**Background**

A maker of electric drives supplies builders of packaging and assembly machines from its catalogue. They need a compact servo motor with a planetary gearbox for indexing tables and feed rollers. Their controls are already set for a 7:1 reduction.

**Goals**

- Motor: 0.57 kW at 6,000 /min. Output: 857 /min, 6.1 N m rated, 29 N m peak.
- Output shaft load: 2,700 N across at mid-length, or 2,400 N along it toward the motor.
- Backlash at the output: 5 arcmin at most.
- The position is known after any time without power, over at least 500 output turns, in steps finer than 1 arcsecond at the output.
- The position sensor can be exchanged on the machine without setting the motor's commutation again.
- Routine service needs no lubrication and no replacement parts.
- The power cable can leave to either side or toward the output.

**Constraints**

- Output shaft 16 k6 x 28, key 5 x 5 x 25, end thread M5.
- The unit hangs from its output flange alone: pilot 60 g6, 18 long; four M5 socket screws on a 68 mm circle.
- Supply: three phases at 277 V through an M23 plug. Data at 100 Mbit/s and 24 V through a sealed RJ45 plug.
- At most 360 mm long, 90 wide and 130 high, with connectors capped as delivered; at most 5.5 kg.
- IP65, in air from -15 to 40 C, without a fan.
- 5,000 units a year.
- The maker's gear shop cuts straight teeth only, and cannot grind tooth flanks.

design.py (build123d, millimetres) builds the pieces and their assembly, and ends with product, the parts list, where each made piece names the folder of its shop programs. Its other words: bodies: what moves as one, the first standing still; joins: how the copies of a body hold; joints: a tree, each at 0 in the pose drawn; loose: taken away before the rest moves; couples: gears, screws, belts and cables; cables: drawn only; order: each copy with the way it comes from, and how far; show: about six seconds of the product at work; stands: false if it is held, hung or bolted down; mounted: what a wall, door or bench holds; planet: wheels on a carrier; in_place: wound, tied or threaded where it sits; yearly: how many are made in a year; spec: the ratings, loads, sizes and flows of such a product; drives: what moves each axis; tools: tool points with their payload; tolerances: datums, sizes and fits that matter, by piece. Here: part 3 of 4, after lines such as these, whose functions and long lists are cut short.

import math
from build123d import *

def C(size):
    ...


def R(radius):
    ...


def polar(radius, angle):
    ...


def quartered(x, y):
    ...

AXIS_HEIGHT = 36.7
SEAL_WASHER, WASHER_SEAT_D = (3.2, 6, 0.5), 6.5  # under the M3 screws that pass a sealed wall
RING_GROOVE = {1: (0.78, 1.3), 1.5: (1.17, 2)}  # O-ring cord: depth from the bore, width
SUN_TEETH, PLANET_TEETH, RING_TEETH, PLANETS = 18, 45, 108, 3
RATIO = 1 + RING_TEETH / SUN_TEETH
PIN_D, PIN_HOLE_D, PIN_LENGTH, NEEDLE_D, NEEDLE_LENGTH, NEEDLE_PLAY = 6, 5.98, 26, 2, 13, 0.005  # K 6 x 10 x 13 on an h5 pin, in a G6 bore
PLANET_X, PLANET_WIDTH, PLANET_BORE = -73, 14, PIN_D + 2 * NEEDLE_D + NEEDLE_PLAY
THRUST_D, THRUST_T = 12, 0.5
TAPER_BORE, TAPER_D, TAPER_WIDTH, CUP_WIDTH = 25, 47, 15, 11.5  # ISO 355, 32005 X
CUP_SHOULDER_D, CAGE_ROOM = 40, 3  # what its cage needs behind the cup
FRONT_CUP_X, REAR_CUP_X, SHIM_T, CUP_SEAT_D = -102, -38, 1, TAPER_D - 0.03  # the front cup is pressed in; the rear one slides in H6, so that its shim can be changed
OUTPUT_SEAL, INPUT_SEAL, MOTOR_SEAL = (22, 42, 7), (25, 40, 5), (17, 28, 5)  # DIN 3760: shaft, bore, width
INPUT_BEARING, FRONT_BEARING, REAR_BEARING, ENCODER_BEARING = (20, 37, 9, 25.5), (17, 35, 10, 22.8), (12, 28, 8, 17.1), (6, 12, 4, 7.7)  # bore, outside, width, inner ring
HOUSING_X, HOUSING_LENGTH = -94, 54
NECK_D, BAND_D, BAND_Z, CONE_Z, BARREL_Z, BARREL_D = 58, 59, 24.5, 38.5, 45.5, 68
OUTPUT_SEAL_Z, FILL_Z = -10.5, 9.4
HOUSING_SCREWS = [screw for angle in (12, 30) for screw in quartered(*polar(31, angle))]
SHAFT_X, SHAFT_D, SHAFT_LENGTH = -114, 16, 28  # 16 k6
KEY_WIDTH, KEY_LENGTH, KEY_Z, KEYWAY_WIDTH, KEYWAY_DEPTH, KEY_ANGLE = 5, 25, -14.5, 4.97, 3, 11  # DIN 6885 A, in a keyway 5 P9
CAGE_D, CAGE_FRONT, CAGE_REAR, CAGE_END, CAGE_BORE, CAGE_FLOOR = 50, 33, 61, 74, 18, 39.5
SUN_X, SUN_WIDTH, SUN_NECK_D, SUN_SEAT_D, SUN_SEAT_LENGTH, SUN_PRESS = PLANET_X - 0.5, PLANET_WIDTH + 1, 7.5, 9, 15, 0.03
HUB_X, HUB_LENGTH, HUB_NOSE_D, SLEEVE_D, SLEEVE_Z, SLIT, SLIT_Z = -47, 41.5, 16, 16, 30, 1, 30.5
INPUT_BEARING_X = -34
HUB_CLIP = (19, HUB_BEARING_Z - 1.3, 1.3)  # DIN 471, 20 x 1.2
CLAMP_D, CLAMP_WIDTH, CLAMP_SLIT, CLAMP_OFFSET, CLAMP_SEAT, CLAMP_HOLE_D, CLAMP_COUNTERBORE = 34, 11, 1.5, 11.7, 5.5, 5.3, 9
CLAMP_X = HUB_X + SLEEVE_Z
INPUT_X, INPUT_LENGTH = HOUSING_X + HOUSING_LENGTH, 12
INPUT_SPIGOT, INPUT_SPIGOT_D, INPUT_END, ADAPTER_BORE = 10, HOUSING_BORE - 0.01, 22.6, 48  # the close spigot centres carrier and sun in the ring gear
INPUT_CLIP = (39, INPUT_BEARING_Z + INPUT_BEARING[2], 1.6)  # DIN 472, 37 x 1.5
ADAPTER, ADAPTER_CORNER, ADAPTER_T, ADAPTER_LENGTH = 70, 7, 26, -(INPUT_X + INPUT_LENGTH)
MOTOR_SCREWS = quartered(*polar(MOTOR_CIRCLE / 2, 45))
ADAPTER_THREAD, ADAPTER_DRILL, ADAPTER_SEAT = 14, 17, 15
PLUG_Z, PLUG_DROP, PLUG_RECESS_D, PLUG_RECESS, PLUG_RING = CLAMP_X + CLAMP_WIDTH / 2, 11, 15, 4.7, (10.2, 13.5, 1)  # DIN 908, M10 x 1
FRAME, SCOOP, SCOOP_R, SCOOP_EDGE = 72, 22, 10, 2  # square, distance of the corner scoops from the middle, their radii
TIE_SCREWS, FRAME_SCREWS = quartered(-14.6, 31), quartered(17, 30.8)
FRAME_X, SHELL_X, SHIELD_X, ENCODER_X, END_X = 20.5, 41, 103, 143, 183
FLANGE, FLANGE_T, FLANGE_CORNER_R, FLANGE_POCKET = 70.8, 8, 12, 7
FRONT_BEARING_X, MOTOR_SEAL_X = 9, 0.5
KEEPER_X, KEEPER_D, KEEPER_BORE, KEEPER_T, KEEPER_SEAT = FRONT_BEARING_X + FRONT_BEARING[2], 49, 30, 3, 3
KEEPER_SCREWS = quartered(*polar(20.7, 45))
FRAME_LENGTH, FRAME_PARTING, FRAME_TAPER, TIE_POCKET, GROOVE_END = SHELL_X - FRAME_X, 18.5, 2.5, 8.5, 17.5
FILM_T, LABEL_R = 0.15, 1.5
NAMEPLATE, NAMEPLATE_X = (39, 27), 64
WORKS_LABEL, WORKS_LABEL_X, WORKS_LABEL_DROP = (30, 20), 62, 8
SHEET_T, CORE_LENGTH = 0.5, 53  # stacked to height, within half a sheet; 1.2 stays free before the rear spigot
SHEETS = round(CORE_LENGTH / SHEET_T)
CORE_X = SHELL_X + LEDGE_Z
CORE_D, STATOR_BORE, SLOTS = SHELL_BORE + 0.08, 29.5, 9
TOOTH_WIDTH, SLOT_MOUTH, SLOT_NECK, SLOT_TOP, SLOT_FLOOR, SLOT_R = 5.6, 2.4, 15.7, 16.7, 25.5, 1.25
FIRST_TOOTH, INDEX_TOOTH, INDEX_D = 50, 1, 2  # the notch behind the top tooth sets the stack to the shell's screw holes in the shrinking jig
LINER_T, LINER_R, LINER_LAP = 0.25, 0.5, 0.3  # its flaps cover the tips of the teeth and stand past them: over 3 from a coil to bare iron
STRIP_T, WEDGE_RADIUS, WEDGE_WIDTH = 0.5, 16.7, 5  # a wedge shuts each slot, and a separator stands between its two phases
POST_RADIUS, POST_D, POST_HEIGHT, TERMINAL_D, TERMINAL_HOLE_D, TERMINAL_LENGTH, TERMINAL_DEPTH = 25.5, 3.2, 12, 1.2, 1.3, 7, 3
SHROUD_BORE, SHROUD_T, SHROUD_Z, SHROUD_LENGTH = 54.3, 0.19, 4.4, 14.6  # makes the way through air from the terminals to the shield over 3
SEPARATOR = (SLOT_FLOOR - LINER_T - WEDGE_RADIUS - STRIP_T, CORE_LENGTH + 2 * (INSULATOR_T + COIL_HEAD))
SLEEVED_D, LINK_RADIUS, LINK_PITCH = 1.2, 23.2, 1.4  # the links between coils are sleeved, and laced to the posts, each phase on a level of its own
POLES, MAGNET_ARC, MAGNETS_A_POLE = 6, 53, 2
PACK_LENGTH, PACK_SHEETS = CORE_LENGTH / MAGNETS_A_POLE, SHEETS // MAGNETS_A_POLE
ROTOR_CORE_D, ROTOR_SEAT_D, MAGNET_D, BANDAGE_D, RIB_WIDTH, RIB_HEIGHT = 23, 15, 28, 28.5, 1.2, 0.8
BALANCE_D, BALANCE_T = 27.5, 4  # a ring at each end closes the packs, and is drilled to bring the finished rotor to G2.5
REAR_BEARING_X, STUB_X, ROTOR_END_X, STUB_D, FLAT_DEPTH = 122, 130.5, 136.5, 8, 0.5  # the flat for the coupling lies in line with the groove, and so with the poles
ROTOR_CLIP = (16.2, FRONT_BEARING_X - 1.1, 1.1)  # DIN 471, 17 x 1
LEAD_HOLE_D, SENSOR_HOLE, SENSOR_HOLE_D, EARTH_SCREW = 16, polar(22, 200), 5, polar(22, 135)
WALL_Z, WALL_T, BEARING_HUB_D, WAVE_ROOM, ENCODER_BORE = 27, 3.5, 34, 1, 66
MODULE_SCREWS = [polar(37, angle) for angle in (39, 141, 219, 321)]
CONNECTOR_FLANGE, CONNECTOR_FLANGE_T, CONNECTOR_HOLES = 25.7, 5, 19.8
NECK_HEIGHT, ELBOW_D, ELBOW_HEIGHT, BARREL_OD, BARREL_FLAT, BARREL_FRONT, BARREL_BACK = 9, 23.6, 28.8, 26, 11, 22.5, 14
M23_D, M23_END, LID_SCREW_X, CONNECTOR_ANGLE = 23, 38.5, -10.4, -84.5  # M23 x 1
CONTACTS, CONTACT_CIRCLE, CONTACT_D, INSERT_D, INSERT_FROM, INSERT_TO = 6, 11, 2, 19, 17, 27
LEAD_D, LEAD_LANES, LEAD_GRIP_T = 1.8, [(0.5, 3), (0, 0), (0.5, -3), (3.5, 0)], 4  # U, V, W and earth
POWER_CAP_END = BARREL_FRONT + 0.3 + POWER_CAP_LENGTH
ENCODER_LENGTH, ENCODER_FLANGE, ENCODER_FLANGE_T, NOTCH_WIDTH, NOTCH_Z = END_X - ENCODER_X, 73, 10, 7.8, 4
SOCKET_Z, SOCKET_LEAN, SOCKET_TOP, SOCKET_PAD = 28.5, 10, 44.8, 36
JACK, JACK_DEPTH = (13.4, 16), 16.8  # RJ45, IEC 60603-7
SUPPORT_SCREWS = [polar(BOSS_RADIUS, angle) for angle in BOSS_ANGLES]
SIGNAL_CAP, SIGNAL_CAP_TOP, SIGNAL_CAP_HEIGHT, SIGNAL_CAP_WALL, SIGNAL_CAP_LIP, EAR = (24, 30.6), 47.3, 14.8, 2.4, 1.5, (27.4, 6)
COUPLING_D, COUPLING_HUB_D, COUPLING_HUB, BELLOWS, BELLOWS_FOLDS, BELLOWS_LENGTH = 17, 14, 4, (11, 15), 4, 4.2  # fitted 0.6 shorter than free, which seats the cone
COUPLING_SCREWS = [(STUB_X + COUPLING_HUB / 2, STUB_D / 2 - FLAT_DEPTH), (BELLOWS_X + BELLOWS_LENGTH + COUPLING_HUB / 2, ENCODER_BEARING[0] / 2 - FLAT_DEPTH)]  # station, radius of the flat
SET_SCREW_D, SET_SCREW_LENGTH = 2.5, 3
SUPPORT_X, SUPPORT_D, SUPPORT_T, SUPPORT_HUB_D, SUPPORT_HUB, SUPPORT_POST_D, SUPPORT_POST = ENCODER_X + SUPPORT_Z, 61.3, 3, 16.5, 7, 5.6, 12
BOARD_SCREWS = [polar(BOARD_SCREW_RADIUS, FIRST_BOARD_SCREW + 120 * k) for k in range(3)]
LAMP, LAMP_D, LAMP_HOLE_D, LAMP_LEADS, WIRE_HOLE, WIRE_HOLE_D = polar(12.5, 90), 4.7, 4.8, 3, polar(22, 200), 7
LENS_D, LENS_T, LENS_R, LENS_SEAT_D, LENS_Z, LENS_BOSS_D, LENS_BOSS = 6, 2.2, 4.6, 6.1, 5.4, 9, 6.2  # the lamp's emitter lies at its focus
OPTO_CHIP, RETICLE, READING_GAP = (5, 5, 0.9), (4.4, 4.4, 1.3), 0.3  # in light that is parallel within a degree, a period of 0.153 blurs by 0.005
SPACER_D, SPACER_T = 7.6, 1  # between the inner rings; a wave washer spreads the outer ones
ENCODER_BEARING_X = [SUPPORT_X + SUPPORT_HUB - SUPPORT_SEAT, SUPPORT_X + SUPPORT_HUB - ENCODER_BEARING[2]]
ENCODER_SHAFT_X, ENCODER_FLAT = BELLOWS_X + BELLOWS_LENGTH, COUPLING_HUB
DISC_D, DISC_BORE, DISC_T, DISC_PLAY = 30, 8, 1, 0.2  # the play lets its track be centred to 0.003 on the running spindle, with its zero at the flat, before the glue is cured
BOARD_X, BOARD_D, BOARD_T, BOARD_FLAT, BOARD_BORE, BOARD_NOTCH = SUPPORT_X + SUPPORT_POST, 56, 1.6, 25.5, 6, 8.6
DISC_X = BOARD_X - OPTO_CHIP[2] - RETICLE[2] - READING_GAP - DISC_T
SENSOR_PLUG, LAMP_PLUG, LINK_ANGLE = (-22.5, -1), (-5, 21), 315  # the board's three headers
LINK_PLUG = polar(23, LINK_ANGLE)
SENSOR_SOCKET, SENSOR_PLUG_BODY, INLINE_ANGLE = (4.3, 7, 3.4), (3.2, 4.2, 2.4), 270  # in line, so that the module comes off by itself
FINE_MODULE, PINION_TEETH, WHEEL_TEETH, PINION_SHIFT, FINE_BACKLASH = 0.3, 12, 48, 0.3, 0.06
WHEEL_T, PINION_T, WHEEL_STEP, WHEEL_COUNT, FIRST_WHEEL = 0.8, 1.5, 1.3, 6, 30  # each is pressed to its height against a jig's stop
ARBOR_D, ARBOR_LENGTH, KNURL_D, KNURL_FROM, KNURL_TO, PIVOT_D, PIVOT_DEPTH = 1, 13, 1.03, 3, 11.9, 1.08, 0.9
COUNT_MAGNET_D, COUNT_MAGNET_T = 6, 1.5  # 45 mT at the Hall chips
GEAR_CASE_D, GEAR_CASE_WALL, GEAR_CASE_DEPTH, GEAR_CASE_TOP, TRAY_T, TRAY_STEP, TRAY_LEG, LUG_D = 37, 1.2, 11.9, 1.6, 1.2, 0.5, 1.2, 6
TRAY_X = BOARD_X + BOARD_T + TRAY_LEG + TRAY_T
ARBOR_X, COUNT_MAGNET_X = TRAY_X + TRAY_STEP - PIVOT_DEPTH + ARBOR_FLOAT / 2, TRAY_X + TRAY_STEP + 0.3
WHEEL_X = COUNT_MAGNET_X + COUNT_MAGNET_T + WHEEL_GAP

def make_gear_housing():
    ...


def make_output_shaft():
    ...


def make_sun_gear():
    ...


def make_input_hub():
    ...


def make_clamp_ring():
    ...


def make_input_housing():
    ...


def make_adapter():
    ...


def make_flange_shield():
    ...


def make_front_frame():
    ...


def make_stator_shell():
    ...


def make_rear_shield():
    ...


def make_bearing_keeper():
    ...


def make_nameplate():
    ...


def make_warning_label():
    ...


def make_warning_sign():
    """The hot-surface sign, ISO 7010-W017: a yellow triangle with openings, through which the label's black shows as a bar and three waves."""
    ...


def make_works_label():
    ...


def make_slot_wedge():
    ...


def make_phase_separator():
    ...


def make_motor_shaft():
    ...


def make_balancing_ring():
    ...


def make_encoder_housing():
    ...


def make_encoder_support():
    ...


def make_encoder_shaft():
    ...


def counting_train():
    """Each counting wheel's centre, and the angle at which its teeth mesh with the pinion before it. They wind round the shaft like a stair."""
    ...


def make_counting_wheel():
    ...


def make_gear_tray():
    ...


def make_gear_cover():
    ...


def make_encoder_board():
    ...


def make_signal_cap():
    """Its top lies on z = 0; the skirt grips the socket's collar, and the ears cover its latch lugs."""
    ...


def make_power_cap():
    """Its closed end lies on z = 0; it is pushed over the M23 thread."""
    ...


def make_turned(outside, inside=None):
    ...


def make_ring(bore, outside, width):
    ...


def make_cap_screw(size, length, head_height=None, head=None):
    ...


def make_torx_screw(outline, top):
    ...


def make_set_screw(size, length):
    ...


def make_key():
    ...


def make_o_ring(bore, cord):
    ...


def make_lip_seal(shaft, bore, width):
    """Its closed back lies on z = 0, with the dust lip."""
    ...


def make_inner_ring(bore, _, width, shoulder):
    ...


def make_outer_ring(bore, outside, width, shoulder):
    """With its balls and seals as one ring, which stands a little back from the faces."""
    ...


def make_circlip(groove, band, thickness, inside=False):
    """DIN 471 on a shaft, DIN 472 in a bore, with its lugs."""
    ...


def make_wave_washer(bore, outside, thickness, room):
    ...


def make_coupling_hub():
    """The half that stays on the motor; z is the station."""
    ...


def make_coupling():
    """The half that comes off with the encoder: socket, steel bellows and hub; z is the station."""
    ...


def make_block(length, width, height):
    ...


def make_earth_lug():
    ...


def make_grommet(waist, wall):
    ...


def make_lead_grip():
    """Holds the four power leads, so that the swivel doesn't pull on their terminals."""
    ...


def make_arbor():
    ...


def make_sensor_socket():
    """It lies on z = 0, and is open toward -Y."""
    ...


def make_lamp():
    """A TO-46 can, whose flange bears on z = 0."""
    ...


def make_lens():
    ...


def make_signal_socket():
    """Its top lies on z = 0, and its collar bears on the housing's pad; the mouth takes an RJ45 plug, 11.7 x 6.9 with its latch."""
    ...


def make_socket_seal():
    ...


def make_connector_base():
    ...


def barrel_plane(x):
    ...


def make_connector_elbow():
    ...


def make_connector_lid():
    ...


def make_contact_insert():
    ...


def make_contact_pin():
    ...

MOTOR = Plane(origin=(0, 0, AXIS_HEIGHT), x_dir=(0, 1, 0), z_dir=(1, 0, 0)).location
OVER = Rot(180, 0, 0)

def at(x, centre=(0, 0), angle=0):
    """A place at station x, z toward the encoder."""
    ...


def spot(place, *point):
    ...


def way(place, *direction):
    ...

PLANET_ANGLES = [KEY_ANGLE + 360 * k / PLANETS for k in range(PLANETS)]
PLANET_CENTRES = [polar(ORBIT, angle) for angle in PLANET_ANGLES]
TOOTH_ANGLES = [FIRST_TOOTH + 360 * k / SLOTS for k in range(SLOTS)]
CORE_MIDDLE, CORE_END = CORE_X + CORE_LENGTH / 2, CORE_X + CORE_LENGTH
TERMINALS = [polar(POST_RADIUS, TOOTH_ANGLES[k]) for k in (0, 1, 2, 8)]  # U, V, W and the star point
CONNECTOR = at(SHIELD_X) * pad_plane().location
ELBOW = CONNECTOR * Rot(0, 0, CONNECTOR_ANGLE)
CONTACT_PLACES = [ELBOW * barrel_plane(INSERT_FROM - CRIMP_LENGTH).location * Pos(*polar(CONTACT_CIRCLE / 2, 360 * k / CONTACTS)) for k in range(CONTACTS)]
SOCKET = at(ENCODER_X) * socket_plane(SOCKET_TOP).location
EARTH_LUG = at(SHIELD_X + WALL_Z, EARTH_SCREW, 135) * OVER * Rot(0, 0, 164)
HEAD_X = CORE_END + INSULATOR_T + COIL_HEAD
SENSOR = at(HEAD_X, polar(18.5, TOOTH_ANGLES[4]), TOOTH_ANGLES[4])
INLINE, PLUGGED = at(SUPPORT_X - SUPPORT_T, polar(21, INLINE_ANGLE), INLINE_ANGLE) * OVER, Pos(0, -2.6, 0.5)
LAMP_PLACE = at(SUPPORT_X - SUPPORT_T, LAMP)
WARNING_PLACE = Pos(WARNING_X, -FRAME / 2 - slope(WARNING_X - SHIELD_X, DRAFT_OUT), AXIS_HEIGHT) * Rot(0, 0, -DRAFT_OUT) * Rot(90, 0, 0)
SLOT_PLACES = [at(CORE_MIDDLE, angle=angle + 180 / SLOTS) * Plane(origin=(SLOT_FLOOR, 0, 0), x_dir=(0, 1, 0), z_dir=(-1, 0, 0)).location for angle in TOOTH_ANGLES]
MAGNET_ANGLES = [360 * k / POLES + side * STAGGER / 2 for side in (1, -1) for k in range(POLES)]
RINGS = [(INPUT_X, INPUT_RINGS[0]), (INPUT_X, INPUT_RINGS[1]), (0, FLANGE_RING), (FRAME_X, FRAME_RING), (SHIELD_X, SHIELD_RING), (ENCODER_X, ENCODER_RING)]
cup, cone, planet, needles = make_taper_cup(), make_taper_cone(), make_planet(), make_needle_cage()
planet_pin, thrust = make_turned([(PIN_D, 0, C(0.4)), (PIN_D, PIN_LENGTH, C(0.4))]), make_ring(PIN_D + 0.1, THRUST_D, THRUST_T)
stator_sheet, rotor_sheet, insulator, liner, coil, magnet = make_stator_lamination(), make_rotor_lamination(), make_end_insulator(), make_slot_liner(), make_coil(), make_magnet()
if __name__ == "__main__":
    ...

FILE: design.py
    wedge, separator, balancing_ring, set_screw = make_slot_wedge(), make_phase_separator(), make_balancing_ring(), make_set_screw(SET_SCREW_D, SET_SCREW_LENGTH)
    terminal, contact = make_turned([(TERMINAL_D, 0), (TERMINAL_D, TERMINAL_LENGTH)]), make_contact_pin()
    wheel, arbor = make_counting_wheel(), make_arbor()
    count_magnet = make_ring(ARBOR_D + 0.03, COUNT_MAGNET_D, COUNT_MAGNET_T)
    small_inner, small_outer = make_inner_ring(*ENCODER_BEARING), make_outer_ring(*ENCODER_BEARING)
    housing_screw, motor_screw, frame_screw, tie_screw = make_cap_screw(3, 30), make_cap_screw(6, 20, 4, (10, 4)), make_cap_screw(5, 25), make_cap_screw(5, 90)
    keeper_screw, module_screw, support_screw, board_screw = make_cap_screw(3, 20), make_cap_screw(4, 12), make_cap_screw(3, 10), make_cap_screw(2.5, 12)
    seal_washer = make_ring(*SEAL_WASHER)
    connector_screw = make_torx_screw([(3, -10, C(0.36)), (3, 0), (5.6, 0), (5.6, 2.4, R(1.1))], 2.4)
    rings = [at(x + z + RING_GROOVE[cord][1] / 2) * make_o_ring(bore - 2 * cord, cord) for x, (bore, z, cord) in RINGS]
    assembly = Compound(children=[
        at(HOUSING_X) * make_gear_housing(),  # Gear housing-1
        at(SHAFT_X, angle=KEY_ANGLE) * make_output_shaft(),  # Output shaft-1
        at(SHAFT_X + KEY_Z, polar(SHAFT_D / 2 - KEYWAY_DEPTH, KEY_ANGLE), KEY_ANGLE) * Rot(0, 90, 0) * make_key(),  # Key-1
        at(HOUSING_X + OUTPUT_SEAL_Z - OUTPUT_SEAL[2]) * make_lip_seal(*OUTPUT_SEAL),  # Output seal-1
        *[place * cup for place in (at(FRONT_CUP_X), at(REAR_CUP_X) * OVER)],  # Taper bearing cup
        *[place * cone for place in (at(FRONT_CUP_X), at(REAR_CUP_X) * OVER)],  # Taper bearing cone
        at(REAR_CUP_X) * make_ring(CUP_SHOULDER_D, TAPER_D - 0.2, SHIM_T),  # Preload shim-1
        *[at(PLANET_X, centre, angle * (1 - RING_TEETH / PLANET_TEETH)) * planet for centre, angle in zip(PLANET_CENTRES, PLANET_ANGLES)],  # Planet
        *[at(PLANET_X + (PLANET_WIDTH - NEEDLE_LENGTH) / 2, centre) * needles for centre in PLANET_CENTRES],  # Needle cage
        *[at(SHAFT_X + CAGE_REAR - PIN_LENGTH - 0.1, centre) * planet_pin for centre in PLANET_CENTRES],  # Planet pin
        *[at(x, centre) * thrust for x in (PLANET_X - THRUST_T - 0.05, PLANET_X + PLANET_WIDTH + 0.05) for centre in PLANET_CENTRES],  # Thrust washer
        at(SUN_X, angle=KEY_ANGLE * RATIO) * make_sun_gear(),  # Sun gear-1
        at(HUB_X) * make_input_hub(),  # Input hub-1
        at(INPUT_BEARING_X) * make_inner_ring(*INPUT_BEARING),  # Input bearing inner ring-1
        at(INPUT_BEARING_X) * make_outer_ring(*INPUT_BEARING),  # Input bearing outer ring-1
        at(INPUT_BEARING_X - 1.2) * make_circlip(HUB_CLIP[0], 2.2, 1.2),  # Hub circlip-1
        at(INPUT_X + INPUT_CLIP[1]) * make_circlip(INPUT_CLIP[0], 3, 1.5, inside=True),  # Bore circlip-1
        at(INPUT_X + INPUT_END) * OVER * make_lip_seal(*INPUT_SEAL),  # Input seal-1
        at(INPUT_X) * make_input_housing(),  # Input housing-1
        rings[0],  # Housing O-ring-1
        rings[1],  # Adapter O-ring-1
        at(HOUSING_X + FILL_Z, (0, 0.2 - NECK_D / 2)) * Rot(90, 0, 0) * make_set_screw(5, 5),  # Fill plug-1
        at(CLAMP_X) * make_clamp_ring(),  # Clamp ring-1

        at(PLUG_Z, (CLAMP_SEAT, -CLAMP_OFFSET)) * Rot(0, 90, 0) * make_cap_screw(5, 16),  # Clamp screw-1
        at(0) * make_adapter(),  # Adapter-1
        at(PLUG_Z, (ADAPTER / 2 - PLUG_RECESS, -PLUG_DROP)) * Rot(0, 90, 0) * make_ring(*PLUG_RING),  # Plug ring-1
        at(PLUG_Z, (ADAPTER / 2 - PLUG_RECESS + PLUG_RING[2], -PLUG_DROP)) * Rot(0, 90, 0) * make_cap_screw(10, 8, 3, (14, 5)),  # Access plug-1
        *[place * seal_washer for place in (*[at(-ADAPTER_SEAT, centre) for centre in HOUSING_SCREWS], *[at(KEEPER_SEAT, centre) * OVER for centre in KEEPER_SCREWS])],  # Sealing washer
        *[at(SEAL_WASHER[2] - ADAPTER_SEAT, centre) * housing_screw for centre in HOUSING_SCREWS],  # Housing screw
        *[at(FLANGE_T, centre) * motor_screw for centre in MOTOR_SCREWS],  # Motor screw
        at(0) * make_flange_shield(),  # Flange shield-1
        at(MOTOR_SEAL_X) * make_lip_seal(*MOTOR_SEAL),  # Motor seal-1
        at(FRONT_BEARING_X) * make_inner_ring(*FRONT_BEARING),  # Front bearing inner ring-1
        at(FRONT_BEARING_X) * make_outer_ring(*FRONT_BEARING),  # Front bearing outer ring-1
        at(FRONT_BEARING_X - 1) * make_circlip(ROTOR_CLIP[0], 2, 1),  # Rotor circlip-1
        at(KEEPER_X) * make_bearing_keeper(),  # Bearing keeper-1
        *[at(KEEPER_SEAT - SEAL_WASHER[2], centre) * OVER * keeper_screw for centre in KEEPER_SCREWS],  # Keeper screw
        *[at(FLANGE_POCKET, centre) * OVER * frame_screw for centre in FRAME_SCREWS],  # Frame screw
        rings[2],  # Flange O-ring-1
        at(FRAME_X) * make_front_frame(),  # Front frame-1
        *[at(FRAME_X + TIE_POCKET, centre) * OVER * tie_screw for centre in TIE_SCREWS],  # Tie screw
        *rings[3:5],  # Shell O-ring
        at(SHELL_X) * make_stator_shell(),  # Stator shell-1
        *[at(CORE_X + k * SHEET_T, angle=FIRST_TOOTH) * stator_sheet for k in range(SHEETS)],  # Stator lamination
        *[place * insulator for place in (at(CORE_X, angle=FIRST_TOOTH) * OVER, at(CORE_END, angle=FIRST_TOOTH))],  # End insulator
        *[place * liner for place in SLOT_PLACES],  # Slot liner
        *[place * Pos(0, 0, SLOT_FLOOR - WEDGE_RADIUS - STRIP_T) * wedge for place in SLOT_PLACES],  # Slot wedge
        *[place * Pos(-STRIP_T / 2, 0, LINER_T + SEPARATOR[0] / 2) * Rot(0, 90, 0) * separator for place in SLOT_PLACES],  # Phase separator
        *[at(CORE_MIDDLE, angle=angle) * coil for angle in TOOTH_ANGLES],  # Coil
        *[at(CORE_END + POST_HEIGHT - TERMINAL_DEPTH, centre) * terminal for centre in TERMINALS],  # Terminal pin
        at(CORE_END + SHROUD_Z) * make_ring(SHROUD_BORE, SHROUD_BORE + 2 * SHROUD_T, SHROUD_LENGTH),  # Insulating sleeve-1
        SENSOR * make_block(2.2, 5, 1.4),  # Temperature sensor-1
        at(0) * make_motor_shaft(),  # Motor shaft-1
        *[(at(CORE_X + k * SHEET_T) if k < PACK_SHEETS else at(CORE_X + (k + 1) * SHEET_T) * OVER) * rotor_sheet for k in range(SHEETS)],  # Rotor lamination
        *[at(x) * balancing_ring for x in (CORE_X - BALANCE_T, CORE_END)],  # Balancing ring
        *[at(CORE_X + k // POLES * PACK_LENGTH, angle=angle) * magnet for k, angle in enumerate(MAGNET_ANGLES)],  # Rotor magnet
        at(CORE_X) * make_ring(MAGNET_D, BANDAGE_D, CORE_LENGTH),  # Rotor bandage-1
        at(REAR_BEARING_X) * make_inner_ring(*REAR_BEARING),  # Rear bearing inner ring-1
        at(REAR_BEARING_X) * make_outer_ring(*REAR_BEARING),  # Rear bearing outer ring-1
        at(REAR_BEARING_X + REAR_BEARING[2]) * make_wave_washer(23, 27.6, 0.3, WAVE_ROOM),  # Wave washer-1
        at(SHIELD_X) * make_rear_shield(),  # Rear shield-1
        at(SHIELD_X + WALL_Z, SENSOR_HOLE) * make_grommet(SENSOR_HOLE_D, WALL_T),  # Sensor grommet-1
        EARTH_LUG * make_earth_lug(),  # Earth lug-1
        EARTH_LUG * Pos(0, 0, 0.6) * make_ring(3.2, 6, 0.4),  # Earth washer-1
        EARTH_LUG * Pos(0, 0, 1) * make_cap_screw(3, 8),  # Earth screw-1
        CONNECTOR * make_lead_grip(),  # Lead grommet-1
        CONNECTOR * Pos(0, 0, 0.6) * make_o_ring(18, 1.5),  # Connector O-ring-1
        CONNECTOR * make_connector_base(),  # Connector base-1
        *[CONNECTOR * Pos(x, y, CONNECTOR_FLANGE_T) * connector_screw for x, y in quartered(CONNECTOR_HOLES / 2, CONNECTOR_HOLES / 2)],  # Connector screw
        ELBOW * make_connector_elbow(),  # Connector elbow-1
        ELBOW * make_connector_lid(),  # Connector lid-1
        ELBOW * Pos(LID_SCREW_X, 0, ELBOW_HEIGHT + BARREL_OD / 2) * make_torx_screw([(3, -10, C(0.36)), (3, -1.3), (5.6, 0)], 0),  # Lid screw-1
        ELBOW * barrel_plane(INSERT_FROM).location * make_contact_insert(),  # Contact insert-1
        *[place * contact for place in CONTACT_PLACES],  # Contact pin
        ELBOW * barrel_plane(POWER_CAP_END).location * OVER * make_power_cap(),  # Power cap-1
        at(0) * make_coupling_hub(),  # Coupling hub-1
        at(0) * make_coupling(),  # Coupling-1
        *[at(x, (flat + SET_SCREW_LENGTH, 0)) * Rot(0, 90, 0) * set_screw for x, flat in COUPLING_SCREWS],  # Coupling screw
        rings[5],  # Encoder O-ring-1
        at(ENCODER_X) * make_encoder_housing(),  # Encoder housing-1
        *[at(ENCODER_X + NOTCH_Z, centre) * module_screw for centre in MODULE_SCREWS],  # Module screw
        at(SUPPORT_X) * make_encoder_support(),  # Encoder support-1
        *[at(SUPPORT_X - SUPPORT_T, centre) * OVER * support_screw for centre in SUPPORT_SCREWS],  # Support screw
        *[at(x) * small_inner for x in ENCODER_BEARING_X],  # Encoder bearing inner ring
        *[at(x) * small_outer for x in ENCODER_BEARING_X],  # Encoder bearing outer ring
        at(ENCODER_BEARING_X[1] - SPACER_T) * make_ring(ENCODER_BEARING[0] + 0.05, SPACER_D, SPACER_T),  # Bearing spacer-1
        at(ENCODER_BEARING_X[1] - SPACER_T) * make_wave_washer(10, 11.7, 0.15, SPACER_T),  # Encoder wave washer-1
        at(ENCODER_SHAFT_X) * make_encoder_shaft(),  # Encoder shaft-1
        at(DISC_X) * make_ring(DISC_BORE, DISC_D, DISC_T),  # Code disc-1
        at(SUPPORT_X - SUPPORT_T, WIRE_HOLE) * make_grommet(WIRE_HOLE_D - 0.5, SUPPORT_T),  # Grommet-1
        INLINE * make_sensor_socket(),  # Sensor socket-1
        INLINE * PLUGGED * make_block(*SENSOR_PLUG_BODY),  # Sensor plug-1
        LAMP_PLACE * make_lamp(),  # Encoder lamp-1
        at(SUPPORT_X + LENS_Z, LAMP) * make_lens(),  # Condenser lens-1
        at(BOARD_X - OPTO_CHIP[2] - RETICLE[2], LAMP) * make_block(*RETICLE),  # Scanning reticle-1
        at(BOARD_X - OPTO_CHIP[2], LAMP) * make_block(*OPTO_CHIP),  # Optical sensor-1
        at(BOARD_X) * make_encoder_board(),  # Encoder board-1
        at(TRAY_X) * make_gear_tray(),  # Gear tray-1
        *[at(WHEEL_X + k * WHEEL_STEP, *stand) * wheel for k, stand in enumerate(counting_train())],  # Counting wheel
        *[at(ARBOR_X, centre) * arbor for centre, _ in counting_train()],  # Arbor
        *[at(COUNT_MAGNET_X, centre) * count_magnet for centre, _ in counting_train()[1::2]],  # Counting magnet
        at(TRAY_X) * make_gear_cover(),  # Gear cover-1
        *[at(TRAY_X + GEAR_CASE_TOP, centre) * board_screw for centre in BOARD_SCREWS],  # Board screw
        SOCKET * make_signal_socket(),  # Signal socket-1
        SOCKET * make_socket_seal(),  # Socket seal-1
        SOCKET * Pos(0, 0, SIGNAL_CAP_TOP - SOCKET_TOP) * make_signal_cap(),  # Signal cap-1
        Pos(NAMEPLATE_X, 0, AXIS_HEIGHT + FRAME / 2) * make_nameplate(),  # Nameplate-1
        WARNING_PLACE * make_warning_label(),  # Warning label-1
        WARNING_PLACE * Pos(0, 0, FILM_T) * make_warning_sign(),  # Warning sign-1
        Pos(WORKS_LABEL_X, FRAME / 2, AXIS_HEIGHT - WORKS_LABEL_DROP) * Rot(-90, 0, 0) * make_works_label(),  # Works label-1
    ])

# ---------------------------------------------------------------- the product

PAINT, FORWARD, BACK, UP = "#4b5254 paint", [-1, 0, 0], [1, 0, 0], [0, 0, 1]
POWER_CONNECTOR = "power connector M23, size 1, angled, swivelling 270 degrees by friction, 6 pins, 630 V 28 A, IP67"
SIGNAL_SOCKET = "sealed RJ45 panel socket with supply contacts, 24 V, IP67 when mated: die-cast collar with two latch lugs and a seal for the plug's hood, 110 mm lead with plug, 120 C"
BELLOWS_COUPLING = "plug-in bellows coupling 17 x 16, single position, no backlash, stainless bellows, 0.5 N m, 200 N m/rad, 120 C"
TAPER_BEARING, INPUT_BALL_BEARING = "tapered roller bearing 32005 X, 25 x 47 x 15", "deep-groove ball bearing 6904, 20 x 37 x 9"


def copies(name, count):
    return [f"{name}-{k + 1}" for k in range(count)]


def made(name, material, finish, **more):
    return {name: {"folder": name.lower().replace(" ", "_"), "material": material, "finish": finish, **more}}


def bought(name, catalogue, material=None, finish=None, **more):
    return {name: {"bought": catalogue, **({"material": material} if material else {}), **({"finish": finish} if finish else {}), **more}}


def thread(d, pitch, start, end, male=True, x=0):
    return [{"male": male, "d": d, "pitch": pitch, "from": [x, 0, start], "to": [x, 0, end]}]


def set_screw_thread(half, outside):
    x, flat = COUPLING_SCREWS[half]
    return [{"male": False, "d": SET_SCREW_D, "pitch": 0.45, "from": [outside / 2, 0, x], "to": [flat + FLAT_DEPTH, 0, x]}]


def bearing(name, catalogue, material=None):
    return bought(f"{name} inner ring", catalogue, material) | bought(f"{name} outer ring", catalogue, material)


def put(names, side, travel):
    return {"put": [names] if isinstance(names, str) else names, "from": side, "travel": travel}


def group(name, first, *steps):
    return {"group": name, "steps": [{"put": [first] if isinstance(first, str) else first}, *steps]}


def rings_of(name, k=1):
    return [f"{name} inner ring-{k}", f"{name} outer ring-{k}"]


def outward(angle):
    return way(MOTOR, *polar(1, angle), 0)


def hinge(name, on, moves, place, **more):
    return {"name": name, "type": "hinge", "on": on, "moves": moves, "at": spot(place), "axis": way(place, 0, 0, 1), **more}


def seat(d, z, size, position=0.01, ra=0.8):
    """A fitted diameter, with its band about the size as drawn."""
    return {"at": [-d / 2, 0, z], "size": size, "position": position, "ra": ra}


def shoulder(d, z, place=0.05):
    return {"at": [-d / 2, 0, z], "place": place}


def toleranced(face, register, *features):
    """A piece that seats on a face and is centred by a register, each given by a diameter and its z."""
    return {"general": "ISO 2768-mK", "datums": [[-d / 2, 0, z] for d, z in (face, register)], "features": list(features)}


def wire(d, colour, *points):
    return {"d": d, "finish": colour, "through": [list(point) for point in points]}


def inside(x, radius, angle, along=0, around=0, out=0):
    """A point of a lead in the motor, and its heading."""
    place = at(x, polar(radius, angle), angle)
    return "frame", spot(place), way(place, out, around, along)


def coil_link(first, second):
    """Sleeved winding wire from one coil's rear head, along the posts, to another's."""
    start, end, x = TOOTH_ANGLES[first], TOOTH_ANGLES[second], HEAD_X + LINK_PITCH * (first % 3 + 1)
    return wire(SLEEVED_D, "#e8e0c0 rubber", inside(HEAD_X, 21.2, start + 7, along=1, around=0.5), *[inside(x, LINK_RADIUS, start + (end - start) * k / 4, around=1) for k in (1, 2, 3)],
                inside(HEAD_X, 21.2, end - 7, along=-1, around=0.5))


def coil_tail(tooth, terminal, x):
    """Sleeved winding wire from a coil's rear head, over the links, to the terminal pin on a tooth."""
    start, end = TOOTH_ANGLES[tooth], TOOTH_ANGLES[terminal]
    return wire(SLEEVED_D, "#e8e0c0 rubber", inside(HEAD_X, 19, start, along=1), inside(x, 22, (start + end) / 2, around=(end - start) / 40, out=0.5), inside(x, POST_RADIUS - TERMINAL_D / 2, end, out=1))


def power_lead(colour, start, lane, contact):
    """A lead of 0.75 mm2 up through the swivel to the back of its contact pin."""
    return wire(LEAD_D, colour, *start, ("frame", spot(CONNECTOR, *lane, -5), UP), ("frame", spot(CONNECTOR, *lane, 6), UP), ("connector", spot(CONNECTOR, *lane, 17), UP),
                ("connector", spot(CONTACT_PLACES[contact]), way(ELBOW, 1, 0, 0)))


def sensor_leads(colour, side):
    """One sleeved core of the Pt1000, clear inside the links, to its plug, with a loop that lets the encoder module be drawn back and unplugged; and one from the socket to the board."""
    height, across = SENSOR_SOCKET[2] / 2, way(INLINE, 0, 1, 0)
    wall = [inside(x, 22 + side, 200, along=1) for x in (SHIELD_X + WALL_Z - 1, SHIELD_X + WALL_Z + WALL_T + 1)]
    loop = [inside(138, 24 + side, 228, around=1), inside(137, 26 + side, 280, around=1), inside(137, 25 + side, 322, around=1), inside(141, 23 + side, 336, along=1), inside(145, 21 + side, 318, around=-1)]
    return [wire(1.4, colour, ("frame", spot(SENSOR, 0, side, 1.4), BACK), inside(112, 17.5, TOOTH_ANGLES[4] + 3 * side, along=1), inside(121, 22 + side, 200, along=1), *wall, *loop,
                 ("frame", spot(INLINE, side, PLUGGED.position.Y - SENSOR_PLUG_BODY[1] / 2, height), across)),
            wire(0.9, colour, ("frame", spot(INLINE, side, SENSOR_SOCKET[1] / 2, height), across), inside(142, 21 + side, 218, around=-1), inside(SUPPORT_X - SUPPORT_T - 1, 22 + side, 202, along=1),
                 inside(SUPPORT_X + 1, 22 + side, 202, along=1), ("frame", spot(at(BOARD_X, SENSOR_PLUG), 0, side, 0), BACK))]


def link_core(colour, lane):
    """One of six cores from the board's header to the signal socket, the long way round the gear cover: the encoder can stand 60 clear of its housing to be plugged."""
    plug = at(BOARD_X + BOARD_T, LINK_PLUG, LINK_ANGLE)
    return wire(0.7, f"{colour} rubber", ("frame", spot(plug, 0, lane, 2.9), BACK), *[inside(174.5 - 0.75 * lane, 21.3, angle, around=-1) for angle in range(290, 100, -30)],
                ("frame", spot(SOCKET, 3 - lane, 0, -JACK_DEPTH), way(SOCKET, 0, 0, 1)))


STATOR_SHEETS, ROTOR_SHEETS = copies("Stator lamination", SHEETS), copies("Rotor lamination", SHEETS)
MAGNETS, WHEELS, CONTACT_PINS = copies("Rotor magnet", POLES * MAGNETS_A_POLE), copies("Counting wheel", WHEEL_COUNT), copies("Contact pin", CONTACTS)
SEAL_WASHERS = copies("Sealing washer", len(HOUSING_SCREWS) + len(KEEPER_SCREWS))
PACKS = [ROTOR_SHEETS[:PACK_SHEETS], ROTOR_SHEETS[PACK_SHEETS:]]
MIDDLE_SHEET, TERMINAL_TIP = SHEETS // 2, CORE_END + POST_HEIGHT - TERMINAL_DEPTH + TERMINAL_LENGTH

product = {
    "name": "Servo motor with planetary gearbox, 7:1",
    "yearly": 5000,
    "pieces": made("Gear housing", "alloy steel 42CrMo4", PAINT)
    | made("Output shaft", "alloy steel 42CrMo4", "steel")
    | made("Planet", "case-hardening steel 16MnCr5", "steel")
    | made("Sun gear", "case-hardening steel 16MnCr5", "steel")
    | made("Input hub", "alloy steel 42CrMo4", "steel")
    | made("Clamp ring", "alloy steel 42CrMo4", "blackened steel")
    | made("Input housing", "steel C45", PAINT)
    | made("Adapter", "aluminium 6061-T6", PAINT)
    | made("Flange shield", "aluminium A380", PAINT)
    | made("Front frame", "aluminium A380", PAINT)
    | made("Stator shell", "aluminium 6063-T6", PAINT)
    | made("Rear shield", "aluminium A380", PAINT)
    | made("Bearing keeper", "steel DC01", "zinc steel")
    | made("Stator lamination", "electrical steel M400-50A", "steel")
    | made("Rotor lamination", "electrical steel M400-50A", "steel")
    | made("End insulator", "PBT-GF30 V0", "black plastic")
    | made("Slot liner", "PET", "#e8e0c0 plastic", flexible=True)
    | made("Slot wedge", "PET", "#e8e0c0 plastic", flexible=True)
    | made("Phase separator", "PET", "#e8e0c0 plastic", flexible=True)
    | made("Motor shaft", "steel C45", "steel")
    | made("Balancing ring", "aluminium 6061-T6", "aluminium")
    | made("Encoder housing", "aluminium A380", PAINT)
    | made("Encoder support", "aluminium A380", "aluminium")
    | made("Encoder shaft", "stainless steel 303", "stainless steel")
    | made("Encoder board", "FR4", "green plastic")
    | made("Gear tray", "PBT-GF30", "black plastic")
    | made("Gear cover", "PBT-GF30", "black plastic")
    | made("Counting wheel", "acetal (POM)", "white plastic")
    | made("Power cap", "TPE", "#4b5254 plastic")
    | made("Signal cap", "TPE", "#4b5254 plastic")
    | made("Nameplate", "PET", "white plastic")
    | made("Warning label", "PET", "black plastic")
    | made("Warning sign", "PET", "#f9a800 plastic")
    | made("Works label", "PET", "#4f5658 plastic")
    | bought("Key", "parallel key DIN 6885 A 5 x 5 x 25", "steel C45", "steel")
    | bought("Output seal", "shaft seal DIN 3760 AS 22 x 42 x 7 FKM", "rubber FKM", "#5a3222 rubber")
    | bought("Input seal", "shaft seal DIN 3760 AS 25 x 40 x 5 FKM", "rubber FKM", "#5a3222 rubber")
    | bought("Motor seal", "shaft seal DIN 3760 AS 17 x 28 x 5 FKM", "rubber FKM", "#5a3222 rubber")
    | bought("Taper bearing cup", TAPER_BEARING, "bearing steel 100Cr6")
    | bought("Taper bearing cone", TAPER_BEARING, "bearing steel 100Cr6")
    | bought("Preload shim", "bearing shim 40 x 46.8, chosen from 0.3 to 1.3 in steps of 0.02", "steel C45")
    | bought("Needle cage", "needle roller and cage bearing K 6 x 10 x 13, needles sorted in steps of 0.002", "bearing steel 100Cr6")
    | bought("Planet pin", "bearing pin 6 h5 x 26, hardened 60 HRC, ground and lapped", "bearing steel 100Cr6")
    | bought("Thrust washer", "shim ring DIN 988 6 x 12 x 0.5, hardened", "bearing steel 100Cr6")
    | bearing("Input bearing", INPUT_BALL_BEARING, "bearing steel 100Cr6")
    | bearing("Front bearing", "BEARING 6003")
    | bearing("Rear bearing", "BEARING 6001")
    | bearing("Encoder bearing", "deep-groove ball bearing MR126 ZZ, 6 x 12 x 4, P5", "bearing steel 100Cr6")
    | bought("Bearing spacer", "precision spacer ring 6 x 7.6 x 1", "stainless steel 303")
    | bought("Encoder wave washer", "bearing preload wave washer 10 x 11.7 x 0.15, free height 1.5, 10 N", "stainless spring steel 301", flexible=True)
    | bought("Coupling hub", f"{BELLOWS_COUPLING}: cone half, bore 8", "aluminium 7075-T6", "aluminium", threads=set_screw_thread(0, COUPLING_D))
    | bought("Coupling", f"{BELLOWS_COUPLING}: bellows half, bore 6", "aluminium 7075-T6", "stainless steel", threads=set_screw_thread(1, COUPLING_HUB_D))
    | bought("Coupling screw", "ISO4026 M2.5x3")
    | bought("Hub circlip", "circlip DIN 471 20 x 1.2", "spring steel", "blackened steel", flexible=True)
    | bought("Bore circlip", "circlip DIN 472 37 x 1.5", "spring steel", "blackened steel", flexible=True)
    | bought("Rotor circlip", "circlip DIN 471 17 x 1", "spring steel", "blackened steel", flexible=True)
    | bought("Wave washer", "bearing preload wave washer 23 x 27.6 x 0.3, free height 2.2", "spring steel", "blackened steel", flexible=True)
    | bought("Housing O-ring", "ORING 53x1.5", "rubber FKM")
    | bought("Adapter O-ring", "ORING 45x1.5", "rubber FKM")
    | bought("Flange O-ring", "ORING 53x1", "rubber FKM")
    | bought("Shell O-ring", "ORING 58x1", "rubber FKM")
    | bought("Encoder O-ring", "ORING 64x1", "rubber FKM")
    | bought("Connector O-ring", "ORING 18x1.5", "rubber FKM")
    # every screw has thread lock, which also seals the oil filler
    | bought("Fill plug", "ISO4026 M5x5", finish=PAINT)
    | bought("Access plug", "screw plug DIN 908 M10 x 1", "steel C45", PAINT, threads=thread(10, 1, 0, -8))
    | bought("Clamp screw", "ISO4762 M5x16")
    | bought("Housing screw", "ISO4762 M3x30")
    | bought("Sealing washer", "copper sealing washer 3.2 x 6 x 0.5", "copper")
    | bought("Plug ring", "sealing ring DIN 7603 A 10 x 13.5 x 1", "aluminium 1050-H14")
    | bought("Motor screw", "low-head socket screw DIN 7984 M6 x 20, 10.9", "bolt steel 23MnB4", PAINT, threads=thread(6, 1, 0, -20))
    | bought("Frame screw", "ISO4762 M5x25", finish=PAINT)
    | bought("Tie screw", "ISO4762 M5x90", finish=PAINT)
    | bought("Keeper screw", "ISO4762 M3x20")
    | bought("Earth screw", "ISO4762 M3x8")
    | bought("Module screw", "ISO4762 M4x12", finish=PAINT)
    | bought("Support screw", "ISO4762 M3x10")
    | bought("Board screw", "ISO4762 M2.5x12")
    | bought("Connector screw", "hexalobular pan head screw ISO 14583 M3 x 10", "bolt steel 23MnB4", PAINT, threads=thread(3, 0.5, 0, -10))
    | bought("Coil", "enamelled copper winding wire 0.475 mm, class 180, 77 turns", "copper", "copper", grams=21)
    | bought("Terminal pin", "tinned terminal pin 1.2 x 7", "phosphor bronze")
    | bought("Insulating sleeve", "spiral-wound polyester insulating tube 54.3 x 0.19, class 155", "PET", "#e8e0c0 plastic", flexible=True)
    | bought("Temperature sensor", "temperature sensor Pt1000, class B, body and leads in glass-silicone sleeve, reinforced insulation 4 kV, -50 to 200 C", "glass", "white plastic")
    | bought("Rotor magnet", "arc magnet NdFeB N42UH, R11.5 / R14 x 53 degrees x 26.5, poles in turn", "neodymium", "chrome", grams=5.8)
    | bought("Rotor bandage", "glass-fibre banding tape in epoxy, 0.25 thick", "glass fibre", "#22241f plastic", grams=2.3)
    | bought("Earth lug", "ring terminal DIN 46234 M3, 1 mm2", "copper")
    | bought("Earth washer", "serrated lock washer DIN 6798 A 3.2", "spring steel", "zinc steel")
    | bought("Grommet", "grommet 4.5 x 6.5 x 8.5, groove 3", "silicone", "black rubber")
    | bought("Sensor grommet", "grommet 3 x 5 x 7, groove 3.5", "silicone", "black rubber")
    | bought("Sensor socket", "wire-to-wire connector, 2 poles, pitch 1.25, keyed, 125 C: housing with pins", "PBT-GF30 V0", "white plastic")
    | bought("Sensor plug", "wire-to-wire connector, 2 poles, pitch 1.25, keyed, 125 C: housing with sockets", "PBT-GF30 V0", "white plastic")
    | bought("Lead grommet", "strain-relief grommet 16, for four leads of 1.8", "silicone", "black rubber")
    | bought("Connector base", POWER_CONNECTOR, "zinc", PAINT)
    | bought("Connector elbow", POWER_CONNECTOR, "zinc", PAINT, threads=thread(3, 0.5, ELBOW_HEIGHT + 7, ELBOW_HEIGHT + 1.5, male=False, x=LID_SCREW_X))
    | bought("Connector lid", POWER_CONNECTOR, "zinc", PAINT)
    | bought("Lid screw", POWER_CONNECTOR, "bolt steel 23MnB4", PAINT, threads=thread(3, 0.5, -1.3, -10))
    | bought("Contact insert", POWER_CONNECTOR, "PBT-GF30 V0", "black plastic")
    | bought("Contact pin", "crimp pin 2 for M23 size 1, gold plated, 0.35 to 2.5 mm2", "brass C360", "brass")
    | bought("Signal socket", SIGNAL_SOCKET, "zinc", "stainless steel", grams=18)
    | bought("Socket seal", SIGNAL_SOCKET, "rubber FKM", "black rubber")
    | bought("Code disc", "glass code disc 30 x 8 x 1, 512 periods with absolute track", "glass", "clear")
    | bought("Encoder lamp", "point-source infrared LED 850 nm, emitter 0.15, TO-46 with flat window, 50 mA, -40 to 125 C", "stainless steel 304", grams=0.3)
    | bought("Condenser lens", "plano-convex collimating lens 6, focal length 9", "glass", "clear")
    | bought("Scanning reticle", "glass scanning reticle 4.4 x 4.4 x 1.3, chrome gratings for 512 periods and the absolute track", "glass", "clear")
    | bought("Optical sensor", "encoder opto-ASIC with photodiode array, optoQFN 5 x 5, 3.3 V, -40 to 125 C", "PBT-GF30", "black plastic")
    | bought("Arbor", "knurled pin 1 x 13, straight knurl, hardened", "stainless steel 420")
    | bought("Counting magnet", "ring magnet N42SH 6 x 1 x 1.5, two poles, magnetised across", "neodymium", "chrome"),
    "bodies": {
        "frame": [],
        "output": ["Output shaft-1", "Key-1", *copies("Taper bearing cone", 2), *copies("Planet pin", PLANETS), *copies("Needle cage", PLANETS), *copies("Thrust washer", 2 * PLANETS)],
        **{f"planet {k + 1}": [f"Planet-{k + 1}"] for k in range(PLANETS)},
        "rotor": ["Motor shaft-1", *ROTOR_SHEETS, *MAGNETS, "Rotor bandage-1", "Front bearing inner ring-1", "Rear bearing inner ring-1", "Rotor circlip-1", "Sun gear-1", "Input hub-1",
                  "Input bearing inner ring-1", "Hub circlip-1", "Clamp ring-1", "Clamp screw-1", *copies("Balancing ring", 2), "Coupling hub-1", "Coupling-1", *copies("Coupling screw", 2),
                  "Encoder shaft-1", "Code disc-1", "Bearing spacer-1", *copies("Encoder bearing inner ring", 2)],
        **{f"counter {k + 1}": [name, f"Arbor-{k + 1}", *[f"Counting magnet-{k // 2 + 1}"] * (k % 2)] for k, name in enumerate(WHEELS)},
        "connector": ["Connector elbow-1", "Connector lid-1", "Lid screw-1", "Contact insert-1", *CONTACT_PINS],
        "power cap": ["Power cap-1"],
        "signal cap": ["Signal cap-1"],
    },
    "joins": [
        *[[name, "Output shaft-1", "press"] for name in ("Key-1", *copies("Taper bearing cone", 2), *copies("Planet pin", PLANETS))],
        *[[name, "Gear housing-1", "press"] for name in ("Output seal-1", "Taper bearing cup-1")],
        ["Input seal-1", "Input housing-1", "press"],
        *[[name, "Input hub-1", "press"] for name in ("Sun gear-1", "Input bearing inner ring-1")],
        ["Clamp ring-1", "Input hub-1", "clamp"],
        ["Input hub-1", "Motor shaft-1", "clamp"],
        ["Motor seal-1", "Flange shield-1", "press"],
        *[[name, "Motor shaft-1", "press"] for name in ("Front bearing inner ring-1", "Rear bearing inner ring-1", *ROTOR_SHEETS, *copies("Balancing ring", 2))],
        *[[name, ROTOR_SHEETS[(2 * (k // POLES) + 1) * SHEETS // (2 * MAGNETS_A_POLE)], "magnet"] for k, name in enumerate(MAGNETS)],
        *[["Rotor bandage-1", name, "glue"] for name in MAGNETS],
        *[[a, b, "glue"] for stack in (STATOR_SHEETS, *PACKS) for a, b in zip(stack, stack[1:])],  # bonding varnish
        *[[name, "Stator shell-1", "press"] for name in STATOR_SHEETS],  # shrunk on at 200 C, not pushed
        # the impregnating resin bonds the insulators, coils, liners, separators, wedges, terminal pins, sleeve and sensor
        ["End insulator-1", STATOR_SHEETS[0], "glue"],
        ["End insulator-2", STATOR_SHEETS[-1], "glue"],
        *[[name, "End insulator-2", "glue"] for name in copies("Coil", SLOTS)],
        *[[liner, coil, "glue"] for liner, coil in zip(copies("Slot liner", SLOTS), copies("Coil", SLOTS))],
        *[[f"Phase separator-{k + 1}", f"{name}-{k + 1}", "glue"] for k in range(SLOTS) for name in ("Slot liner", "Slot wedge")],
        *[[name, "End insulator-2", "glue"] for name in copies("Terminal pin", len(TERMINALS))],
        ["Insulating sleeve-1", "End insulator-2", "glue"],
        ["Temperature sensor-1", "Coil-5", "glue"],
        ["Lead grommet-1", "Rear shield-1", "press"],
        # insert and pins latch inside the connector
        ["Contact insert-1", "Connector elbow-1", "press"],
        *[[name, "Contact insert-1", "press"] for name in CONTACT_PINS],
        # the encoder's bearings are bonded while the wave washer spreads them, so the spindle has no play
        *[[f"Encoder bearing {ring} ring-{k}", seat, "glue"] for k in (1, 2) for ring, seat in (("inner", "Encoder shaft-1"), ("outer", "Encoder support-1"))],
        ["Code disc-1", "Encoder shaft-1", "glue"],
        *[[name, "Encoder support-1", "glue"] for name in ("Encoder lamp-1", "Condenser lens-1", "Sensor socket-1")],
        ["Optical sensor-1", "Encoder board-1", "solder"],
        ["Scanning reticle-1", "Optical sensor-1", "glue"],
        ["Sensor plug-1", "Sensor socket-1", "press"],  # a friction latch
        *[[f"Arbor-{k + 1}", name, "press"] for k, name in enumerate(WHEELS)],
        *[[f"Counting magnet-{k + 1}", f"Arbor-{2 * k + 2}", "glue"] for k in range(WHEEL_COUNT // 2)],
        ["Signal socket-1", "Encoder housing-1", "glue"],  # potted, which seals it

        ["Nameplate-1", "Stator shell-1", "glue"],
        ["Works label-1", "Stator shell-1", "glue"],
        ["Warning label-1", "Rear shield-1", "glue"],
        ["Warning sign-1", "Warning label-1", "glue"],
    ],
    "joints": [
        hinge("output", "frame", "output", at(PLANET_X + PLANET_WIDTH / 2)),
        *[hinge(f"planet {k + 1}", "output", f"planet {k + 1}", at(PLANET_X + PLANET_WIDTH / 2, centre)) for k, centre in enumerate(PLANET_CENTRES)],
        hinge("rotor", "frame", "rotor", at(CORE_MIDDLE)),
        *[hinge(f"counter {k + 1}", "frame", f"counter {k + 1}", at(ARBOR_X + ARBOR_LENGTH / 2, centre)) for k, (centre, _) in enumerate(counting_train())],
        hinge("swivel", "frame", "connector", CONNECTOR * Pos(0, 0, NECK_HEIGHT), range=[-95, 175], holds_by=["Connector base-1", "Connector elbow-1"]),
        *[{"name": name, "type": "slide", "on": on, "moves": name, "at": spot(place), "axis": way(place, 0, 0, 1), "range": [0, travel], "loose": True}
          for name, on, place, travel in (("power cap", "connector", ELBOW * barrel_plane(M23_END).location, 25), ("signal cap", "frame", SOCKET, 55))],
    ],
    "couples": [
        *[{"follows": f"planet {k + 1}", "drive": "output", "ratio": -RING_TEETH / PLANET_TEETH, "between": [f"Planet-{k + 1}", "Gear housing-1"]} for k in range(PLANETS)],
        {"follows": "rotor", "drive": "output", "ratio": RATIO, "between": ["Sun gear-1", "Planet-1"], "planet": True},
        *[{"follows": f"counter {k + 1}", "drive": f"counter {k}" if k else "rotor", "ratio": -PINION_TEETH / WHEEL_TEETH, "between": [name, WHEELS[k - 1] if k else "Encoder shaft-1"]}
          for k, name in enumerate(WHEELS)],
    ],
    "drives": [{"joint": "output", "by": [STATOR_SHEETS[MIDDLE_SHEET], "Rotor bandage-1"], "rated": 6.1, "peak": 29, "speed": round(6000 * 6 / RATIO), "brake": False}],
    "tools": [{"on": "Output shaft-1", "at": spot(at(SHAFT_X - SHAFT_LENGTH / 2)), "payload_kg": 275}],
    # Rails. Three phases of 277 V from the inverter's 600 V link, 2.1 A at stall and 7.6 A peak: M23 pins 1, 2 and 6, by leads of 0.75 mm2, to the terminal
    # pins U, V and W; three coils in series from each to the star point. Earth: M23 to its own screw in the rear shield. Pins 4 and 5 are for a brake, and stay empty.
    # 24 V, 45 mA from the drive: RJ45 socket, by six cores, to J1 of the encoder board, with both data pairs. 3.3 V, 200 mA from the board's converter:
    # controller, line transceiver, optical and Hall chips, the lamp and the winding's Pt1000, the last two on headers.
    # The inverter fuses and limits both supplies, trips on the Pt1000, and removes torque on a stop; there is no brake or fan.
    "cables": [
        *[coil_tail(k, k, TERMINAL_TIP - 1.5) for k in range(3)],
        *[coil_link(k, k + 3) for k in range(SLOTS - 3)],
        *[coil_tail(k, 8, TERMINAL_TIP - 0.5) for k in range(SLOTS - 3, SLOTS)],
        power_lead("black rubber", [inside(TERMINAL_TIP, POST_RADIUS, TOOTH_ANGLES[0], along=1, out=-0.4), inside(120, 21.5, 62, along=0.5, around=1)], LEAD_LANES[0], 0),
        power_lead("brown rubber", [inside(TERMINAL_TIP, POST_RADIUS, TOOTH_ANGLES[1], along=1, out=-0.3), inside(119.4, 26.2, TOOTH_ANGLES[1], along=0.7, out=1)], LEAD_LANES[1], 1),
        power_lead("grey rubber", [inside(TERMINAL_TIP, POST_RADIUS, TOOTH_ANGLES[2], along=1, out=-0.4), inside(120, 21.5, 118, along=0.5, around=-1)], LEAD_LANES[2], 2),
        power_lead("#8fb82e rubber", [("frame", spot(EARTH_LUG, 0, -8, 1.4), way(EARTH_LUG, 0, -1, 0.2))], LEAD_LANES[3], 4),
        *[lead for side, colour in ((-0.72, "white rubber"), (0.72, "red rubber")) for lead in sensor_leads(colour, side)],
        *[wire(0.8, colour, ("frame", spot(LAMP_PLACE, side * 1.25, 0, -LAMP_LEADS), way(LAMP_PLACE, -1, 0.3, -0.6)), inside(141 + side / 2, 17, 150, around=1), inside(SUPPORT_X - SUPPORT_T, 22 + side / 2, 195, along=1),
               inside(154.5, 22 + side / 2, 188, along=0.5, around=-1), inside(156.5, 19.5 + side / 2, 150, around=-1), ("frame", spot(at(BOARD_X, LAMP_PLUG), side * 0.6, 0, 0), BACK))
          for side, colour in ((-1, "black rubber"), (1, "red rubber"))],
        *[link_core(colour, k - 2.5) for k, colour in enumerate(("yellow", "green", "red", "black", "#e8a0b0", "blue"))],
    ],
    "order": [
        group("stator", STATOR_SHEETS[0],
              *[put(name, BACK, 5) for name in STATOR_SHEETS[1:]],
              put("End insulator-1", FORWARD, 10), put("End insulator-2", BACK, 10),
              *[put(name, BACK, 70) for name in copies("Slot liner", SLOTS)],
              put(copies("Terminal pin", len(TERMINALS)), BACK, 10),
              *[{"put": [name], "in_place": "wound"} for name in copies("Coil", SLOTS)],
              put(copies("Phase separator", SLOTS), FORWARD, 75), put(copies("Slot wedge", SLOTS), FORWARD, 70),
              # the three phase leads are soldered to their pins now, while these lie open; the hot shell drops on as far as its ledge
              put("Temperature sensor-1", BACK, 10), put("Insulating sleeve-1", BACK, 20), put("Stator shell-1", FORWARD, 80)),
        *[group(f"pack {k + 1}", pack[0], *[put(name, BACK, 5) for name in pack[1:]]) for k, pack in enumerate(PACKS)],
        group("rotor", "Motor shaft-1",
              *[put(name, BACK, 100) for name in ("Balancing ring-1", "@pack 1", "@pack 2", "Balancing ring-2")],
              *[put(name, outward(angle), 10) for name, angle in zip(MAGNETS, MAGNET_ANGLES)],
              {"put": ["Rotor bandage-1"], "in_place": "wound"},
              put(rings_of("Rear bearing"), BACK, 20), put(rings_of("Front bearing"), FORWARD, 55), put("Rotor circlip-1", FORWARD, 45),
              put("Coupling hub-1", BACK, 10), put("Coupling screw-1", outward(0), 10), put("Bearing keeper-1", BACK, 130)),  # it is balanced now, in two planes
        group("rear end", "Rear shield-1",
              put("Sensor grommet-1", BACK, 15), put("Earth lug-1", FORWARD, 35), put("Earth washer-1", FORWARD, 35), put("Earth screw-1", FORWARD, 40),  # the lug has its lead crimped on
              put("Wave washer-1", FORWARD, 40), put("Shell O-ring-2", FORWARD, 10)),
        group("front frame", "Front frame-1", put("Shell O-ring-1", BACK, 10)),
        group("drive end", "Flange shield-1",
              put("Flange O-ring-1", BACK, 10), put("@rotor", BACK, 60), put(SEAL_WASHERS[len(HOUSING_SCREWS):], FORWARD, 10), put(copies("Keeper screw", 4), FORWARD, 30), put("Motor seal-1", FORWARD, 40)),
        group("encoder spindle", "Encoder shaft-1",
              put(rings_of("Encoder bearing", 2), FORWARD, 25), put("Bearing spacer-1", FORWARD, 20), put("Encoder wave washer-1", FORWARD, 20), put(rings_of("Encoder bearing", 1), FORWARD, 20)),
        group("board", "Encoder board-1", put("Optical sensor-1", FORWARD, 5), put("Scanning reticle-1", FORWARD, 5)),
        *[group(f"counter {k + 1}", f"Arbor-{k + 1}", put(name, BACK, 12)) for k, name in enumerate(WHEELS)],
        group("gear unit", "Gear cover-1",
              *[put(f"@counter {k}", FORWARD, 15) for k in range(WHEEL_COUNT, 0, -1)], put(copies("Counting magnet", WHEEL_COUNT // 2), FORWARD, 5), put("Gear tray-1", FORWARD, 10)),
        group("encoder", "Encoder support-1",
              put("Grommet-1", FORWARD, 10), put("Sensor socket-1", FORWARD, 10), put("Encoder lamp-1", FORWARD, 10), put("Condenser lens-1", BACK, 10), put("@encoder spindle", BACK, 30),
              put("Code disc-1", BACK, 20), put("@board", BACK, 15), put("@gear unit", BACK, 15),
              put(copies("Board screw", 3), BACK, 20),  # the board is first shifted in its holes until sine and cosine are equal
              put("Coupling-1", FORWARD, 10), put("Coupling screw-2", outward(0), 10)),
        group("encoder module", "Encoder housing-1",
              put(["Signal socket-1", "Socket seal-1"], way(SOCKET, 0, 0, 1), 20),  # its lead hangs out of the mouth, and is plugged to the board before the encoder goes in
              put("@encoder", FORWARD, 45), put(copies("Support screw", 3), FORWARD, 20), put("Sensor plug-1", way(INLINE, 0, -1, 0), 5),  # it hangs on the motor's leads, and is plugged as the module goes on
              put("Encoder O-ring-1", FORWARD, 10)),
        *[group(f"planet {k + 1}", f"Planet-{k + 1}", put(f"Needle cage-{k + 1}", BACK, 20)) for k in range(PLANETS)],
        group("carrier", "Output shaft-1",
              *[put(name, outward(angle), 30) for k, angle in enumerate(PLANET_ANGLES) for name in (f"@planet {k + 1}", f"Thrust washer-{k + 1}", f"Thrust washer-{k + 1 + PLANETS}")],
              put(copies("Planet pin", PLANETS), BACK, 45), put("Taper bearing cone-1", FORWARD, 60), put("Taper bearing cone-2", BACK, 20)),
        group("input shaft", "Input hub-1", put("Sun gear-1", FORWARD, 20), put(rings_of("Input bearing"), FORWARD, 50), put("Hub circlip-1", FORWARD, 45)),
        group("input end", "Input housing-1",
              put("@input shaft", BACK, 60), put("Bore circlip-1", BACK, 25), put("Input seal-1", BACK, 20), put("Housing O-ring-1", FORWARD, 10), put("Adapter O-ring-1", BACK, 10)),
        group("gearbox", "Gear housing-1",
              put("Taper bearing cup-1", BACK, 70), put("@carrier", BACK, 110), put("Taper bearing cup-2", BACK, 20),
              put("Preload shim-1", BACK, 10),  # chosen now, from the height of the cup and the depth of its seat, for 0.03 of preload
              put("@input end", BACK, 45), put("Output seal-1", FORWARD, 45), put("Clamp ring-1", BACK, 15),
              put("Clamp screw-1", [0, 1, 0], 30), put("Adapter-1", BACK, 30), put(SEAL_WASHERS[:len(HOUSING_SCREWS)], BACK, 20), put(copies("Housing screw", len(HOUSING_SCREWS)), BACK, 50),
              put("Fill plug-1", [0, 0, -1], 10)),
        {"put": ["@rear end"]},
        # as the stator goes on, the four power leads are fed out through the pad's hole, and the sensor's through its grommet
        put("@stator", FORWARD, 20), put("@front frame", FORWARD, 20), put(copies("Tie screw", 4), FORWARD, 100),
        put("@drive end", FORWARD, 130), put(copies("Frame screw", 4), FORWARD, 40),
        put("Lead grommet-1", UP, 10), put("Connector O-ring-1", UP, 5), put("Connector base-1", UP, 10), put(copies("Connector screw", 4), UP, 20),
        put("Connector elbow-1", UP, 20), put("Contact insert-1", way(ELBOW, 1, 0, 0), 25),
        # the leads stand out of the open elbow: the pins are crimped on there and pushed into the insert from behind, and the lid shuts the slack in
        {"put": CONTACT_PINS, "path": [way(ELBOW, -18.5, 0, 0), [0, 0, 30]]}, put("Connector lid-1", UP, 15), put("Lid screw-1", UP, 15),
        put("@encoder module", BACK, 20), put(copies("Module screw", 4), BACK, 50),
